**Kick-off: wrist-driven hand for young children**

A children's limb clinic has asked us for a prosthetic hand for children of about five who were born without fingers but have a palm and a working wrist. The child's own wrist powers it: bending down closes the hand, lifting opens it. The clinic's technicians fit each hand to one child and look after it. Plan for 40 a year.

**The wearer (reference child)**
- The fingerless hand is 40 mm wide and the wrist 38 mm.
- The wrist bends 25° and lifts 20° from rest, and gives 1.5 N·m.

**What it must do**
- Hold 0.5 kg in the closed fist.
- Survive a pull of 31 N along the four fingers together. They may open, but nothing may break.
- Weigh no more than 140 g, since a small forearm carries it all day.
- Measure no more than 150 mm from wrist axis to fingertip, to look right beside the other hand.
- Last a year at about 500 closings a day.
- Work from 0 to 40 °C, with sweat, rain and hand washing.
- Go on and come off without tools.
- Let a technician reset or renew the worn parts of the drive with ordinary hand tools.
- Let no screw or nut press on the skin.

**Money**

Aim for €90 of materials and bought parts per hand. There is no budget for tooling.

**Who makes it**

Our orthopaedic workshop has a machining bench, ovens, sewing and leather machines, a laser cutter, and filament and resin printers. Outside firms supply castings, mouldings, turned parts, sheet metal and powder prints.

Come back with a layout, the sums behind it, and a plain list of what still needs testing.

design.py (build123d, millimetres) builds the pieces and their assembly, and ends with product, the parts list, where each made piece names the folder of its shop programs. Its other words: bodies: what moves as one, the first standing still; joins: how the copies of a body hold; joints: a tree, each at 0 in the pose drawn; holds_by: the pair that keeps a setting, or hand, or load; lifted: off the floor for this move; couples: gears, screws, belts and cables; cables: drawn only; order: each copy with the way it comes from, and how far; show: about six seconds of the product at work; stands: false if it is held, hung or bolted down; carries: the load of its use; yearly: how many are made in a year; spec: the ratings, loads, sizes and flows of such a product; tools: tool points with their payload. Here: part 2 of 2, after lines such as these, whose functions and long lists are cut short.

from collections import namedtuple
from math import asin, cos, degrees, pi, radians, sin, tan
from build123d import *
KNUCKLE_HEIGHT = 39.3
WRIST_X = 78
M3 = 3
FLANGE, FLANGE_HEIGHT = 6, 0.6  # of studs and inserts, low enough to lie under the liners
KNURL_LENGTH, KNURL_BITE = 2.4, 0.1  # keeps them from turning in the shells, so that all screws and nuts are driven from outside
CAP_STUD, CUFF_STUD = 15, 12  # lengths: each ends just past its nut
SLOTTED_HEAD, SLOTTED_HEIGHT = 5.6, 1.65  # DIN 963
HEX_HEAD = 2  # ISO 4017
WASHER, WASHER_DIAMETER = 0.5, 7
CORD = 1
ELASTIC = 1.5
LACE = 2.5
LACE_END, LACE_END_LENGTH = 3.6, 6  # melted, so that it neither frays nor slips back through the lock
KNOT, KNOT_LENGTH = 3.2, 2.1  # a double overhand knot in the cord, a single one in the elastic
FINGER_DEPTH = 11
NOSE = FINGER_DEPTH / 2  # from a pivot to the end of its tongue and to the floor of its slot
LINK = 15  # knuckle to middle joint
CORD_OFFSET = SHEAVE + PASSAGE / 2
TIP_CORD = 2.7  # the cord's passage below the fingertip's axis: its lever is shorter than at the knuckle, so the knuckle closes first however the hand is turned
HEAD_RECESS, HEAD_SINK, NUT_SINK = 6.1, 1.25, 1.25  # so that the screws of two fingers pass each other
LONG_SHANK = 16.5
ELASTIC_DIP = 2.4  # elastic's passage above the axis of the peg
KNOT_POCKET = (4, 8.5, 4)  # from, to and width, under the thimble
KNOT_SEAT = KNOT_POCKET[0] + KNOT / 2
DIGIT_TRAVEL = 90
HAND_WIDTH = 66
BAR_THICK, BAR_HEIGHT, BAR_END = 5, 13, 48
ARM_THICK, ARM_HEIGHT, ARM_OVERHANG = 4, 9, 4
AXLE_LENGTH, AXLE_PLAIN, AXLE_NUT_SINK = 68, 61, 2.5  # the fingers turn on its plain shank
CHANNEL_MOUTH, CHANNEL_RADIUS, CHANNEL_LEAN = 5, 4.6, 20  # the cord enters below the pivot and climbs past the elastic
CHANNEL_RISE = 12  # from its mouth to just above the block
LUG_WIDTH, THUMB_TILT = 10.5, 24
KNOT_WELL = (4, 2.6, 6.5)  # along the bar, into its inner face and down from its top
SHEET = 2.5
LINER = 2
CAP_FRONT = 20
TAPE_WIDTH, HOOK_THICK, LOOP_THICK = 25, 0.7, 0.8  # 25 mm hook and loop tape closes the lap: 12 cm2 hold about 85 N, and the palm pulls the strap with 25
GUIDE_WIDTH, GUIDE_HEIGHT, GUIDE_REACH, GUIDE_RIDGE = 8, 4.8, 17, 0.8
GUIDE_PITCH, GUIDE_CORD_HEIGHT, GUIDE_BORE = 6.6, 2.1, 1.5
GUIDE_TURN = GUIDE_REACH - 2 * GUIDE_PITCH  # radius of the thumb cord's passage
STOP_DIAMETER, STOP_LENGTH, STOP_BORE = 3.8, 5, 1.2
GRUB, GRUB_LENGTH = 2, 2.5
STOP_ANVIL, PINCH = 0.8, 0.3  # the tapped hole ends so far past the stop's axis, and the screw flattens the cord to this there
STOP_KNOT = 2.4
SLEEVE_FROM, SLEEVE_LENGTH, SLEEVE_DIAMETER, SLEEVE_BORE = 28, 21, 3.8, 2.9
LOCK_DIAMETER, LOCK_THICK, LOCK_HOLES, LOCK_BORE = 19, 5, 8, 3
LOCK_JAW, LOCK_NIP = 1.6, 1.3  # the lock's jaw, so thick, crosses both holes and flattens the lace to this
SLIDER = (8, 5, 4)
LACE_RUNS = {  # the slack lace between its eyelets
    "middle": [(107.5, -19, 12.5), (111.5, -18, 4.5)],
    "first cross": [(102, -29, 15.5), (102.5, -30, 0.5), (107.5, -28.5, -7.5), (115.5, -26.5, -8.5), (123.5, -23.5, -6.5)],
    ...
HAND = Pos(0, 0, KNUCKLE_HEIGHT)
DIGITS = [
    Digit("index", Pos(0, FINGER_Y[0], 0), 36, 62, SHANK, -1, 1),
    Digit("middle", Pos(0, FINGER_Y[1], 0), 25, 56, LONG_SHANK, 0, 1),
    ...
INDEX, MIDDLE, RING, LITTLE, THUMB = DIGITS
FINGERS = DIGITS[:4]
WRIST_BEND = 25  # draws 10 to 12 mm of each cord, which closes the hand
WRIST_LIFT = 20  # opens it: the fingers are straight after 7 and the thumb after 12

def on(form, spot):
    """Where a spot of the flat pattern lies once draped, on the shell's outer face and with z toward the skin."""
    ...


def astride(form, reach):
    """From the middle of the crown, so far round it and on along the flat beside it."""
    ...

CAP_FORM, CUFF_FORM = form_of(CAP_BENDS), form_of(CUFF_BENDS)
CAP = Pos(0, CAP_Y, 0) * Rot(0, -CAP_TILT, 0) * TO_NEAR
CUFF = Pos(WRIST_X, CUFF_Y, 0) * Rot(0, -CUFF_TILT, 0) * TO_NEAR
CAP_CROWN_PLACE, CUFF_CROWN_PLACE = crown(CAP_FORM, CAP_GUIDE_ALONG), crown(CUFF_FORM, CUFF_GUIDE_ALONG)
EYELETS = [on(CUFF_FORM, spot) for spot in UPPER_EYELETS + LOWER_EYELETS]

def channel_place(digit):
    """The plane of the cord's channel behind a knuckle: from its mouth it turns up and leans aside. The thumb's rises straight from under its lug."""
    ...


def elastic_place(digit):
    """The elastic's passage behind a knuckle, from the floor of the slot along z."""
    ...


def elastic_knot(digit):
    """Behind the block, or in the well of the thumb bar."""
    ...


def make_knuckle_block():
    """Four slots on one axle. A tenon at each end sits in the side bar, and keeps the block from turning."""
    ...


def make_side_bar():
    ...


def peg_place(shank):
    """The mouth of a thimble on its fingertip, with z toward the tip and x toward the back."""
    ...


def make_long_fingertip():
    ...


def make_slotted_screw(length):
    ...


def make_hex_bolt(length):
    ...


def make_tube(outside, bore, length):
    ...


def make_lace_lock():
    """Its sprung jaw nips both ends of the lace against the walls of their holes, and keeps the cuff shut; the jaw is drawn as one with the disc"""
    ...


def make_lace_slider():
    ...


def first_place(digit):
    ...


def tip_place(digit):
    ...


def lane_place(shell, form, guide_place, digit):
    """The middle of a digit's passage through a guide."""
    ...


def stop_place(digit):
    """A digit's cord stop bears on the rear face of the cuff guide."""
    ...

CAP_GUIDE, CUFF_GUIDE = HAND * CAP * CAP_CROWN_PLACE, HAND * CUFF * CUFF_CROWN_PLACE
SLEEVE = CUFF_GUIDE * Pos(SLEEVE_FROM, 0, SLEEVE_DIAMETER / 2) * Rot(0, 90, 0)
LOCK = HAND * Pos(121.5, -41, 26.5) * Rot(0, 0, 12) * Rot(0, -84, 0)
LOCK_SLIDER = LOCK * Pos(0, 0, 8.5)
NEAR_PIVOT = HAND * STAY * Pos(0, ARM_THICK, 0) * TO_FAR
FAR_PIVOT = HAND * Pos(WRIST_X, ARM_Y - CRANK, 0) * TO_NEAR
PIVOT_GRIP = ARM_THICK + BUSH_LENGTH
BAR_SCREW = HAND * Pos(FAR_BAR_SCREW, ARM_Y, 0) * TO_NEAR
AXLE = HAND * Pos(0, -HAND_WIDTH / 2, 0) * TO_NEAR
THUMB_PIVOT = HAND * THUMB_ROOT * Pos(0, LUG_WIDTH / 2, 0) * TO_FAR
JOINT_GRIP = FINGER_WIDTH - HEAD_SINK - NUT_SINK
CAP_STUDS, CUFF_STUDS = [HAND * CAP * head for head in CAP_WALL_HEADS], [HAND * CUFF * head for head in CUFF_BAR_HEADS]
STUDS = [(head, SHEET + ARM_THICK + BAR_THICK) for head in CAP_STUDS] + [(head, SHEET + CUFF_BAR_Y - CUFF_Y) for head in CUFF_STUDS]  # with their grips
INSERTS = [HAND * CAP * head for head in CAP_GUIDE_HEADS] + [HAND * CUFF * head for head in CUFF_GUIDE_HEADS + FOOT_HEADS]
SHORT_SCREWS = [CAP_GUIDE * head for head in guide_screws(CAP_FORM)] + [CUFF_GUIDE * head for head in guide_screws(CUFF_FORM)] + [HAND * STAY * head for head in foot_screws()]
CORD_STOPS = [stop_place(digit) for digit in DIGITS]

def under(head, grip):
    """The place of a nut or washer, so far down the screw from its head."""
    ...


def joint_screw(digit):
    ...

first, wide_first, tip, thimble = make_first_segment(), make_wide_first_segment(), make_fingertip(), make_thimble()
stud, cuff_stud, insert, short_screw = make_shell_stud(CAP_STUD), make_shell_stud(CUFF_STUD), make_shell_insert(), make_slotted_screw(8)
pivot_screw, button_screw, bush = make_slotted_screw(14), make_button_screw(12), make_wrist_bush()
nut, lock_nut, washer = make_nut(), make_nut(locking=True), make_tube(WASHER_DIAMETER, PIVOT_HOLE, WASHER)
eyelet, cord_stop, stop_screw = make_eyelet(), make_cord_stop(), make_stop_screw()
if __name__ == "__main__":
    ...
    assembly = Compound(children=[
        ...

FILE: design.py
        HAND * Pos(0, HAND_WIDTH / 2, 0) * make_side_bar(),  # Side bar-1
        HAND * make_knuckle_block(),  # Knuckle block-1
        *[first_place(digit) * first for digit in (INDEX, LITTLE, THUMB)],  # First segment
        *[first_place(digit) * wide_first for digit in (MIDDLE, RING)],  # Wide first segment
        *[tip_place(digit) * tip for digit in (INDEX, RING, LITTLE, THUMB)],  # Fingertip
        tip_place(MIDDLE) * make_long_fingertip(),  # Long fingertip-1
        *[tip_place(digit) * peg_place(digit.shank) * thimble for digit in DIGITS],  # Thimble
        *[joint_screw(digit) * button_screw for digit in DIGITS],  # Joint screw
        *[under(joint_screw(digit), JOINT_GRIP) * lock_nut for digit in DIGITS],  # Lock nut
        NEAR_PIVOT * Pos(0, 0, -HEX_HEAD) * make_hex_bolt(12),  # Wrist bolt-1
        *[head * Rot(0, 0, 80) * pivot_screw for head in (FAR_PIVOT, THUMB_PIVOT)],  # Pivot screw
        *[under(head, ARM_THICK) * bush for head in (NEAR_PIVOT, FAR_PIVOT)],  # Wrist bush
        *[under(head, PIVOT_GRIP) * washer for head in (NEAR_PIVOT, FAR_PIVOT)],  # Wrist washer
        *[under(head, PIVOT_GRIP + WASHER) * lock_nut for head in (NEAR_PIVOT, FAR_PIVOT)],  # Lock nut
        under(THUMB_PIVOT, LUG_WIDTH - NUT_SINK) * lock_nut,  # Lock nut-8
        AXLE * Rot(0, 0, -30) * make_slotted_screw(AXLE_LENGTH),  # Knuckle axle-1
        under(AXLE, HAND_WIDTH - AXLE_NUT_SINK) * lock_nut,  # Lock nut-9
        *[head * stud for head in CAP_STUDS],  # Shell stud
        *[head * cuff_stud for head in CUFF_STUDS],  # Cuff stud
        *[under(head, grip) * washer for head, grip in STUDS],  # Washer
        *[under(head, grip + WASHER) * nut for head, grip in STUDS],  # Nut
        BAR_SCREW * make_slotted_screw(12),  # Bar screw-1
        under(BAR_SCREW, ARM_THICK + BAR_THICK) * nut,  # Nut-8
        *[place * insert for place in INSERTS],  # Shell insert
        *[head * short_screw for head in SHORT_SCREWS],  # Short screw
        *[HAND * CUFF * place * eyelet for place in EYELETS],  # Eyelet
        *[place * cord_stop for place in CORD_STOPS],  # Cord stop
        *[place * Pos(0, 0, PINCH - STOP_ANVIL + GRUB_LENGTH) * stop_screw for place in CORD_STOPS],  # Stop screw
        SLEEVE * make_tube(SLEEVE_DIAMETER, SLEEVE_BORE, SLEEVE_LENGTH),  # Sleeve-1
        LOCK * make_lace_lock(),  # Lace lock-1
        LOCK_SLIDER * make_lace_slider(),  # Lace slider-1
    ])


# ---------------------------------------------------------------- cords, elastics and lace


def spot(place, x=0, y=0, z=0):
    return (place * Pos(x, y, z)).position


def entry(body, point, way):
    return [body, [round(v, 2) for v in point], [round(v, 3) for v in way.normalized()]]


def taut(points, ease=0.8):
    """A cord that runs straight from point to point and is eased round each."""
    through = [entry(*points[0], points[1][1] - points[0][1])]
    for (_, before), (body, here), (_, after) in zip(points, points[1:], points[2:]):
        come, go = (here - before).normalized(), (after - here).normalized()
        if come.dot(go) > 0.999:
            through.append(entry(body, here, go))
        else:
            through += [entry(body, here - come * min(ease, (here - before).length / 3), come), entry(body, here + go * min(ease, (after - here).length / 3), go)]
    return through + [entry(*points[-1], points[-1][1] - points[-2][1])]


def flowing(body, points):
    """A slack cord through its points."""
    ends = [points[0], *points, points[-1]]
    return [entry(body, here, (after - here).normalized() + (here - before).normalized() if before != here != after else after - before) for before, here, after in zip(ends, ends[1:], ends[2:])]


def over_cap(start, end):
    """Where a taut cord rides over the front edge of the cap: the place that makes it shortest."""
    middle = CAP_FORM[1].start.Y + CAP_FORM[1].width / 2
    edge = [spot(HAND * CAP * on(CAP_FORM, (CAP_FRONT - 0.2 * max(abs(k / 2) - 8, 0), middle + k / 2)), z=-0.9 * CORD) for k in range(-44, 45)]
    return min(edge, key=lambda point: (point - start).length + (end - point).length)


def closing_cord(digit):
    """From its knot in the fingertip, under both pivots and over the wrist to its stop and the knot behind it; the tail runs on through the sleeve.

    A finger's cord passes through the first segment. The thumb's spans free from the tip to the root of the lug
    """
    tip, first, root = tip_place(digit), first_place(digit), HAND * digit.root
    tip_body, first_body = f"{digit.name} tip", f"{digit.name} first"
    cap, cuff = lane_place(CAP, CAP_FORM, CAP_CROWN_PLACE, digit), lane_place(CUFF, CUFF_FORM, CUFF_CROWN_PLACE, digit)
    mouth, channel = GUIDE_WIDTH / 2 + 0.8, root * channel_place(digit)
    points = [(tip_body, spot(tip, -digit.shank - KNOT_POCKET[0], 0, -TIP_CORD)), (tip_body, spot(tip, -NOSE - 0.5, 0, -TIP_CORD))]
    if digit is THUMB:
        turn = CAP_GUIDE * astride(CAP_FORM, -GUIDE_REACH) * Pos(GUIDE_WIDTH / 2, 0, GUIDE_CORD_HEIGHT)
        points += [("hand", spot(channel, -0.3, 0, -0.3)), ("hand", spot(channel, 0, 0, FINGER_DEPTH + 1.5)), ("hand", spot(turn, -GUIDE_TURN, -1))]
        points += [("hand", spot(turn * Rot(0, 0, -angle), -GUIDE_TURN / cos(pi / 12))) for angle in (15, 45, 75)]
    else:
        points += [(first_body, spot(first, x, 0, -CORD_OFFSET)) for x in (NOSE - LINK + 0.5, -NOSE - 0.5)]
        points += [("hand", spot(channel, x, 0, z)) for x, z in ((0, 0), (1.7, 1.7), (CHANNEL_RADIUS / 2, 4), (CHANNEL_RADIUS / 2, CHANNEL_RISE))]
        points += [("hand", over_cap(points[-1][1], spot(cap, -mouth))), ("hand", spot(cap, -mouth))]
    points += [("hand", spot(cap, mouth)), ("cuff", spot(cuff, -mouth))]
    points += [("cuff", spot(stop_place(digit), x, 0, z)) for x, z in ((-GRUB, 0), (0, PINCH / 2 - STOP_ANVIL), (GRUB, 0), (STOP_LENGTH / 2 + KNOT_LENGTH + 0.8, 0))]
    lay = SLEEVE * Rot(0, 0, 180 - 72 * digit.lane)
    points += [("cuff", spot(lay, 0.87, 0, -2)), ("cuff", spot(lay, 0.87, 0, SLEEVE_LENGTH + 5))]
    knot = [spot(Pos(0, 0, 0.7) * lay * Rot(0, 0, 60 * k), 1.5, 0, SLEEVE_LENGTH + 7 + 1.3 * k) for k in range(1, 7)]
    return {"d": CORD, "finish": "white plastic", "through": taut(points) + flowing("cuff", knot)}


def knots(digit):
    """Stopper knots at both ends of a digit's cord and of its elastic; each is a short thick cord"""
    peg, tip_body = tip_place(digit) * peg_place(digit.shank) * Pos(0, 0, KNOT_SEAT), f"{digit.name} tip"
    ties = [(tip_body, peg * Pos(-CORD, 0, 0), KNOT, "white plastic"), ("cuff", stop_place(digit) * Pos((STOP_LENGTH + KNOT_LENGTH) / 2, 0, 0) * Rot(0, 90, 0), STOP_KNOT, "white plastic"),
            (tip_body, peg * Pos(ELASTIC_DIP, 0, 0), KNOT, "black rubber"), ("hand", HAND * elastic_knot(digit), KNOT, "black rubber")]
    return [{"d": size, "finish": finish, "through": taut([(body, spot(place, z=z)) for z in (-KNOT_LENGTH / 2, KNOT_LENGTH / 2)])} for body, place, size, finish in ties]


def return_elastic(digit):
    """Knotted in the fingertip and behind the block or in the thumb bar, where its tail stands out; it passes over both pivots and opens the digit.

    It is tied 20% stretched with the digit straight, and pulls about 1.5 N there and 2.5 N with the hand closed.
    """
    tip, first, root = tip_place(digit), first_place(digit), HAND * digit.root
    tip_body, first_body, peg = f"{digit.name} tip", f"{digit.name} first", tip_place(digit) * peg_place(digit.shank)
    points = [(tip_body, spot(peg, ELASTIC_DIP, 0, KNOT_SEAT)), (tip_body, spot(peg, ELASTIC_DIP, 0, -3.5)), (tip_body, spot(tip, -NOSE, 0, CORD_OFFSET)),
              (first_body, spot(first, -LINK, 0, CORD_OFFSET)), (first_body, spot(first, 0, 0, CORD_OFFSET)),
              ("hand", spot(root, 0.5, 0, CORD_OFFSET)), ("hand", spot(root * elastic_place(digit))), ("hand", spot(HAND * elastic_knot(digit)))]
    if digit is THUMB:
        points.append(("hand", points[-1][1] + Vector(0, 0, KNOT_WELL[2])))
    return {"d": ELASTIC, "finish": "black rubber", "through": taut(points)}


def lace():
    """One lace, crossed through eight eyelets, with both ends through the lock."""
    def eye(k, inward):
        """Straight through an eyelet: inward is 1 from outside, -1 from inside."""
        return [spot(HAND * CUFF * EYELETS[k], z=depth) for depth in (-1.4, 0, SHEET, SHEET + LINER + 0.8)][::inward]

    def locked(side):
        past_jaw = ((0, -LOCK_THICK / 2 - 1), ((LOCK_BORE - LOCK_NIP) / 2, 0), (0, LOCK_THICK / 2))
        return [spot(LOCK, side * LOCK_HOLES / 2, y, z) for y, z in past_jaw] + [spot(LOCK_SLIDER, side * LACE / 2, 0, z) for z in (-SLIDER[2] / 2, SLIDER[2] / 2)]

    def slack(name):
        return [spot(HAND, *point) for point in LACE_RUNS[name]]

    one = [*eye(0, -1), *slack("first cross"), *eye(5, 1), *slack("first inside"), *eye(2, -1), *slack("under the lock"), *eye(3, 1), *slack("last inside"), *eye(7, -1), *slack("rear loop"), *locked(-1), *slack("long end")]
    other = [*eye(4, -1), *slack("second cross"), *eye(1, 1), *slack("second inside"), *eye(6, -1), *slack("front loop"), *locked(1), *slack("short end")]
    return {"d": LACE, "finish": "white fabric", "through": flowing("cuff", one[::-1] + slack("middle") + other)}


def lace_end():
    before, end = (spot(HAND, *point) for point in LACE_RUNS["long end"][-2:])
    return {"d": LACE_END, "finish": "white fabric", "through": taut([("cuff", end + (before - end).normalized() * LACE_END_LENGTH), ("cuff", end)])}


# ---------------------------------------------------------------- product

TAN, NATURAL, STEEL = "#b0927a paint", "#d6d6c2 plastic", "stainless steel"
SLOTTED = "slotted countersunk screw DIN 963"
HEAT_SET_STUD = "flanged heat-set stud for plastics, knurled neck,"
HOOK_AND_LOOP = {"bought": f"sew-on hook and loop fastener, low profile, {TAPE_WIDTH} mm, cut to 50", "material": "fabric", "finish": "black fabric", "grams": 0.4}
FIRSTS = ["First segment-1", "Wide first segment-1", "Wide first segment-2", "First segment-2", "First segment-3"]
TIPS = ["Fingertip-1", "Long fingertip-1", "Fingertip-2", "Fingertip-3", "Fingertip-4"]
JOINT_BOLTS = [(f"Joint screw-{k}", f"Lock nut-{k}") for k in range(1, 6)]


def copies(name, first, last):
    return [f"{name}-{k}" for k in range(first, last + 1)]


def made(name, material, finish):
    return {name: {"folder": name.lower().replace(" ", "_"), "material": material, "finish": finish}}


def bought_screw(kind, length, plain=SLOTTED_HEIGHT, finish=STEEL):
    return {"bought": f"{kind} M3x{length}", "material": "stainless steel 304", "finish": finish, "grams": round(0.15 + 0.044 * length, 1),
            "threads": [{"male": True, "d": M3, "pitch": 0.5, "from": [0, 0, -plain], "to": [0, 0, -length]}]}


def way(place, x=0, y=0, z=0):
    return [round(v, 4) for v in (spot(place, x, y, z) - place.position).normalized()]


def put(names, place, x=0, y=0, z=0, travel=20):
    return {"put": [names] if isinstance(names, str) else names, "from": way(place, x, y, z), "travel": travel}


def bolted(screw, nut, head, travel=12):
    return [put(screw, head, z=1, travel=travel), put(nut, head, z=-1, travel=8)]


def digit_steps(k, digit):
    tip = tip_place(digit)
    return {"group": digit.name, "steps": [{"put": [FIRSTS[k]]}, put(TIPS[k], tip, x=-1), *bolted(*JOINT_BOLTS[k], joint_screw(digit), 14)]}


def one_by_one(name, places, first, last, travel):
    return [put(f"{name}-{k}", places[k - 1], z=1, travel=travel) for k in range(first, last + 1)]


def nutted(first, last, side):
    return [put(copies(name, first, last), HAND, y=side, travel=8) for name in ("Washer", "Nut")]


product = {
    "name": "Wrist-driven prosthetic hand for a child",
    "yearly": 40,
    "pieces": {
        **made("Cuff", "ABS", TAN), **made("Hand cap", "ABS", TAN), **made("Cuff liner", "foam", "#2a2422 foam"), **made("Cap liner", "foam", "#2a2422 foam"),
        **made("Palm support", "rubber CR", "black rubber"), **made("Palm pad", "fabric", "#2a2422 fabric"),
        "Hook tape": HOOK_AND_LOOP, "Loop tape": HOOK_AND_LOOP,  # the two sides of one fastener, which closes the palm strap
        **made("Cuff guide", "PLA", TAN), **made("Cap guide", "PLA", TAN), **made("Cuff bar", "PLA", TAN), **made("Cuff stay", "PLA", TAN),
        **made("Hinge arm", "PLA", TAN), **made("Cranked arm", "PLA", TAN), **made("Thumb bar", "PLA", TAN), **made("Side bar", "PLA", TAN), **made("Knuckle block", "PLA", TAN),
        **made("First segment", "PLA", NATURAL), **made("Wide first segment", "PLA", NATURAL), **made("Fingertip", "PLA", NATURAL), **made("Long fingertip", "PLA", NATURAL),
        "Thimble": {"bought": "studded rubber thimble, size 1, 12 mm bore", "material": "rubber NR", "finish": "#62b8ea rubber", "grams": 1.1},
        "Joint screw": {"bought": "ISO7380 M3x12", "finish": STEEL},
        "Knuckle axle": bought_screw(SLOTTED, AXLE_LENGTH, AXLE_PLAIN) | {"bought": f"{SLOTTED} M3x80 with 19 mm of thread, cut to {AXLE_LENGTH}"},
        "Pivot screw": bought_screw(SLOTTED, 14, finish=TAN),
        "Bar screw": bought_screw(SLOTTED, 12),
        "Short screw": bought_screw(SLOTTED, 8, finish=TAN),
        "Wrist bolt": {"bought": "ISO4017 M3x12", "finish": STEEL},
        "Wrist bush": {"bought": "flanged plain bush 3 x 4.5 x 5", "material": "PA6-GF30", "finish": "dark grey plastic", "grams": 0.1},
        "Wrist washer": {"bought": "ISO7089 M3", "finish": TAN},
        "Washer": {"bought": "ISO7089 M3", "finish": STEEL},
        "Lock nut": {"bought": "ISO10511 M3", "finish": STEEL},
        "Nut": {"bought": "ISO4032 M3", "finish": STEEL},  # locked with a drop of glue
        "Shell stud": bought_screw(HEAT_SET_STUD, CAP_STUD, KNURL_LENGTH),
        "Cuff stud": bought_screw(HEAT_SET_STUD, CUFF_STUD, KNURL_LENGTH),
        "Shell insert": {"bought": "flanged heat-set insert for plastics, knurled, M3x3", "material": "brass C360", "finish": "brass", "grams": 0.25,
                         "threads": [{"male": False, "d": M3, "pitch": 0.5, "from": [0, 0, FLANGE_HEIGHT], "to": [0, 0, -KNURL_LENGTH]}]},
        "Eyelet": {"bought": "eyelet 3 x 4", "material": "brass C260", "finish": TAN, "grams": 0.1},
        "Cord stop": {"bought": "screw stop for 1 mm cord, tapped M2 past its bore", "material": "brass C360", "finish": "nickel", "grams": 0.4,
                      "threads": [{"male": False, "d": GRUB, "pitch": 0.4, "from": [0, 0, STOP_DIAMETER / 2], "to": [0, 0, -STOP_ANVIL]}]},
        "Stop screw": {"bought": f"ISO4026 M{GRUB}x{GRUB_LENGTH}", "finish": STEEL},
        "Sleeve": {"bought": "heat-shrink sleeve 4.8 x 21", "material": "LDPE", "finish": "black plastic", "grams": 0.1},
        "Lace lock": {"bought": "lace lock disc 19 mm with sprung jaw, for two 2.5 mm cords, holds 20 N", "material": "acetal (POM)", "finish": "#dfe6ea plastic", "grams": 1.7},
        "Lace slider": {"bought": "lace slider for two 2.5 mm cords", "material": "acetal (POM)", "finish": "black plastic", "grams": 0.2},
    },
    "bodies": {
        "cuff": ["Cuff-1"],
        "hand": ["Hand cap-1", "Cap liner-1", "Cap guide-1", "Palm support-1", "Hook tape-1", "Loop tape-1", "Palm pad-1", "Hinge arm-1", "Cranked arm-1", "Thumb bar-1", "Side bar-1", "Knuckle block-1",
                 "Knuckle axle-1", "Wrist bush-2", "Wrist washer-2", *copies("Pivot screw", 1, 2), *copies("Lock nut", 7, 9), "Bar screw-1", "Nut-8",
                 *copies("Shell stud", 1, 5), *copies("Washer", 1, 5), *copies("Nut", 1, 5), *copies("Shell insert", 1, 2), *copies("Short screw", 1, 2)],
        **{f"{digit.name} first": [first] for digit, first in zip(DIGITS, FIRSTS)},
        **{f"{digit.name} tip": [TIPS[k], f"Thimble-{k + 1}", *JOINT_BOLTS[k]] for k, digit in enumerate(DIGITS)},
    },
    "joins": [
        ["Cuff liner-1", "Cuff-1", "glue"], ["Cap liner-1", "Hand cap-1", "glue"], ["Palm support-1", "Hand cap-1", "glue"], ["Palm pad-1", "Hand cap-1", "glue"],
        ["Hook tape-1", "Palm support-1", "sew"], ["Loop tape-1", "Palm pad-1", "sew"],  # the tapes hook into each other
        *[[f"Thimble-{k + 1}", tip, "press"] for k, tip in enumerate(TIPS)],
        *[[fixing, "Hand cap-1", "press"] for fixing in copies("Shell stud", 1, 5) + copies("Shell insert", 1, 2)],
        *[[fixing, "Cuff-1", "press"] for fixing in copies("Cuff stud", 1, 2) + copies("Shell insert", 3, 7)],
        *[[eyelet, "Cuff-1", "crimp"] for eyelet in copies("Eyelet", 1, len(EYELETS))],
    ],
    "joints": [
        # The wrist has no stop of its own. Bent, it ends where the closed fist holds the cords taut. Lifted, it ends with the wearer's wrist: the digits lie straight on their stops, and the cords hang slack.
        {"name": "wrist", "type": "hinge", "on": "cuff", "moves": "hand", "at": [WRIST_X, 0, KNUCKLE_HEIGHT], "axis": [0, -1, 0], "range": [-WRIST_LIFT, WRIST_BEND], "holds_by": "hand", "lifted": True},
        *[{"name": f"{digit.name} knuckle", "type": "hinge", "on": "hand", "moves": f"{digit.name} first", "at": first_place(digit).position, "axis": way(digit.root, y=-1),
           "range": [-digit.lies, DIGIT_TRAVEL - digit.lies]} for digit in DIGITS],
        *[{"name": f"{digit.name} joint", "type": "hinge", "on": f"{digit.name} first", "moves": f"{digit.name} tip", "at": tip_place(digit).position, "axis": way(digit.root, y=-1),
           "range": [0, DIGIT_TRAVEL]} for digit in DIGITS],
    ],
    "couples": [
        *[{"follows": f"{digit.name} knuckle", "drive": "wrist", "ratio": (DIGIT_TRAVEL - digit.lies) / WRIST_BEND, "cable": True} for digit in DIGITS],
        *[{"follows": f"{digit.name} joint", "drive": "wrist", "ratio": digit.closed / WRIST_BEND, "cable": True} for digit in DIGITS],
    ],
    # No supply, motor or sensor: the wearer's wrist draws five cords of waxed polyester braid, and five shock cords open the digits.
    "cables": [*map(closing_cord, DIGITS), *map(return_elastic, DIGITS), *[knot for digit in DIGITS for knot in knots(digit)], lace(), lace_end()],
    "order": [
        {"put": ["Cuff-1"]},
        *[put(f"Eyelet-{k + 1}", CUFF * place, z=-1, travel=6) for k, place in enumerate(EYELETS)],
        *one_by_one("Shell insert", INSERTS, 3, 7, 4),
        {"put": copies("Cuff stud", 1, 2), "path": [[0, -16, 0], [80 * v for v in way(CUFF, x=1)]]},
        put("Cuff guide-1", CUFF_GUIDE, z=1), *one_by_one("Short screw", SHORT_SCREWS, 3, 4, 10),
        put("Cuff bar-1", HAND, y=1), *nutted(6, 7, 1), put("Wrist bush-2", HAND, y=-1, travel=6),
        *[digit_steps(k, digit) for k, digit in enumerate(DIGITS)],
        {"group": "far side", "steps": [{"put": ["Cranked arm-1"]}, put("Side bar-1", HAND, y=1), *bolted("Bar screw-1", "Nut-8", BAR_SCREW, 14)]},
        {"group": "inner strap", "steps": [{"put": ["Palm pad-1"]}, put("Loop tape-1", HAND, z=-1)]},
        {"group": "outer strap", "steps": [{"put": ["Palm support-1"]}, put("Hook tape-1", HAND, z=1)]},

        {"group": "hand", "steps": [
            {"put": ["Hand cap-1"]},
            *one_by_one("Shell insert", INSERTS, 1, 2, 4),
            put(copies("Shell stud", 1, 2), HAND, y=1, travel=16), put(copies("Shell stud", 3, 5), HAND, y=-1, travel=16),
            put("Cap guide-1", CAP_GUIDE, z=1), *one_by_one("Short screw", SHORT_SCREWS, 1, 2, 10),
            put("Hinge arm-1", HAND, y=-1), put("Thumb bar-1", HAND, y=-1), *nutted(1, 2, -1),
            # The thumb follows the nuts: its middle joint would stand in the nut driver's way.
            put("@thumb", HAND, y=-1), *bolted("Pivot screw-2", "Lock nut-8", THUMB_PIVOT, 15),
            put("Knuckle block-1", HAND, y=1, travel=70), put("@far side", HAND, y=1), *nutted(3, 5, 1),
            *[put(f"@{digit.name}", HAND, x=-1) for digit in FINGERS],
            *bolted("Knuckle axle-1", "Lock nut-9", AXLE, 72),
            put("Cap liner-1", CAP, x=1, travel=60), put("@inner strap", HAND, z=-1, travel=40), put("@outer strap", HAND, z=-1, travel=40),
        ]},
        put("@hand", HAND, x=-1, travel=40),
        # The far pivot comes first: the screwdriver reaches its head through the empty bush hole of the near arm.
        put("Pivot screw-1", FAR_PIVOT, z=1, travel=15), put("Wrist washer-2", HAND, y=1, travel=8), put("Lock nut-7", HAND, y=1, travel=8),
        put("Wrist bush-1", HAND, y=1, travel=6), put("Cuff stay-1", HAND, z=-1, travel=30), *one_by_one("Short screw", SHORT_SCREWS, 5, 7, 10),
        put("Wrist bolt-1", NEAR_PIVOT, z=1, travel=15), put("Wrist washer-1", HAND, y=-1, travel=8), put("Lock nut-6", HAND, y=-1, travel=8),
        put("Cuff liner-1", CUFF, x=1, y=-0.08, z=0.04, travel=110),
        # Elastics and cords are knotted in the open fingertips now, and each cord is set to length by its stop, then knotted close behind it. Both can be loosened and moved again.
        *[put(f"Thimble-{k + 1}", tip_place(digit) * peg_place(digit.shank), z=1, travel=26) for k, digit in enumerate(DIGITS)],
        put(copies("Cord stop", 1, 5), CUFF_GUIDE, x=1, z=0.3), *one_by_one("Stop screw", CORD_STOPS, 1, 5, 4), put("Sleeve-1", CUFF_GUIDE, x=1, travel=35),
        put("Lace lock-1", LOCK, y=-1, z=1), put("Lace slider-1", LOCK, z=1),
    ],
    "show": [{"move": {"wrist": WRIST_BEND}, "seconds": 1.5}, {"move": {"wrist": 0}, "seconds": 1.5}, {"move": {"wrist": WRIST_BEND}, "seconds": 1.5}, {"move": {"wrist": 0}, "seconds": 1.5}],
    "stands": False,
    "tools": [{"on": "Long fingertip-1", "at": spot(tip_place(MIDDLE), -LONG_SHANK), "payload_kg": 0.5}],  # held in the fist, between the thimbles and the palm's rubber; an estimate
    "carries": [{"on": TIPS[:4], "newtons": 31, "way": [-1, 0, 0]}],  # the pull that the fingers bear without breaking; no lock holds them shut against it
    "spec": {
        "grams": 120,
        "work": [{"drive": "wrist", "by": "hand", "out": "index knuckle", "travel": DIGIT_TRAVEL - INDEX.lies, "newtons": 50}],
        "loads": [{"joint": "wrist", "newton_metres": 1.5}],
    },
}
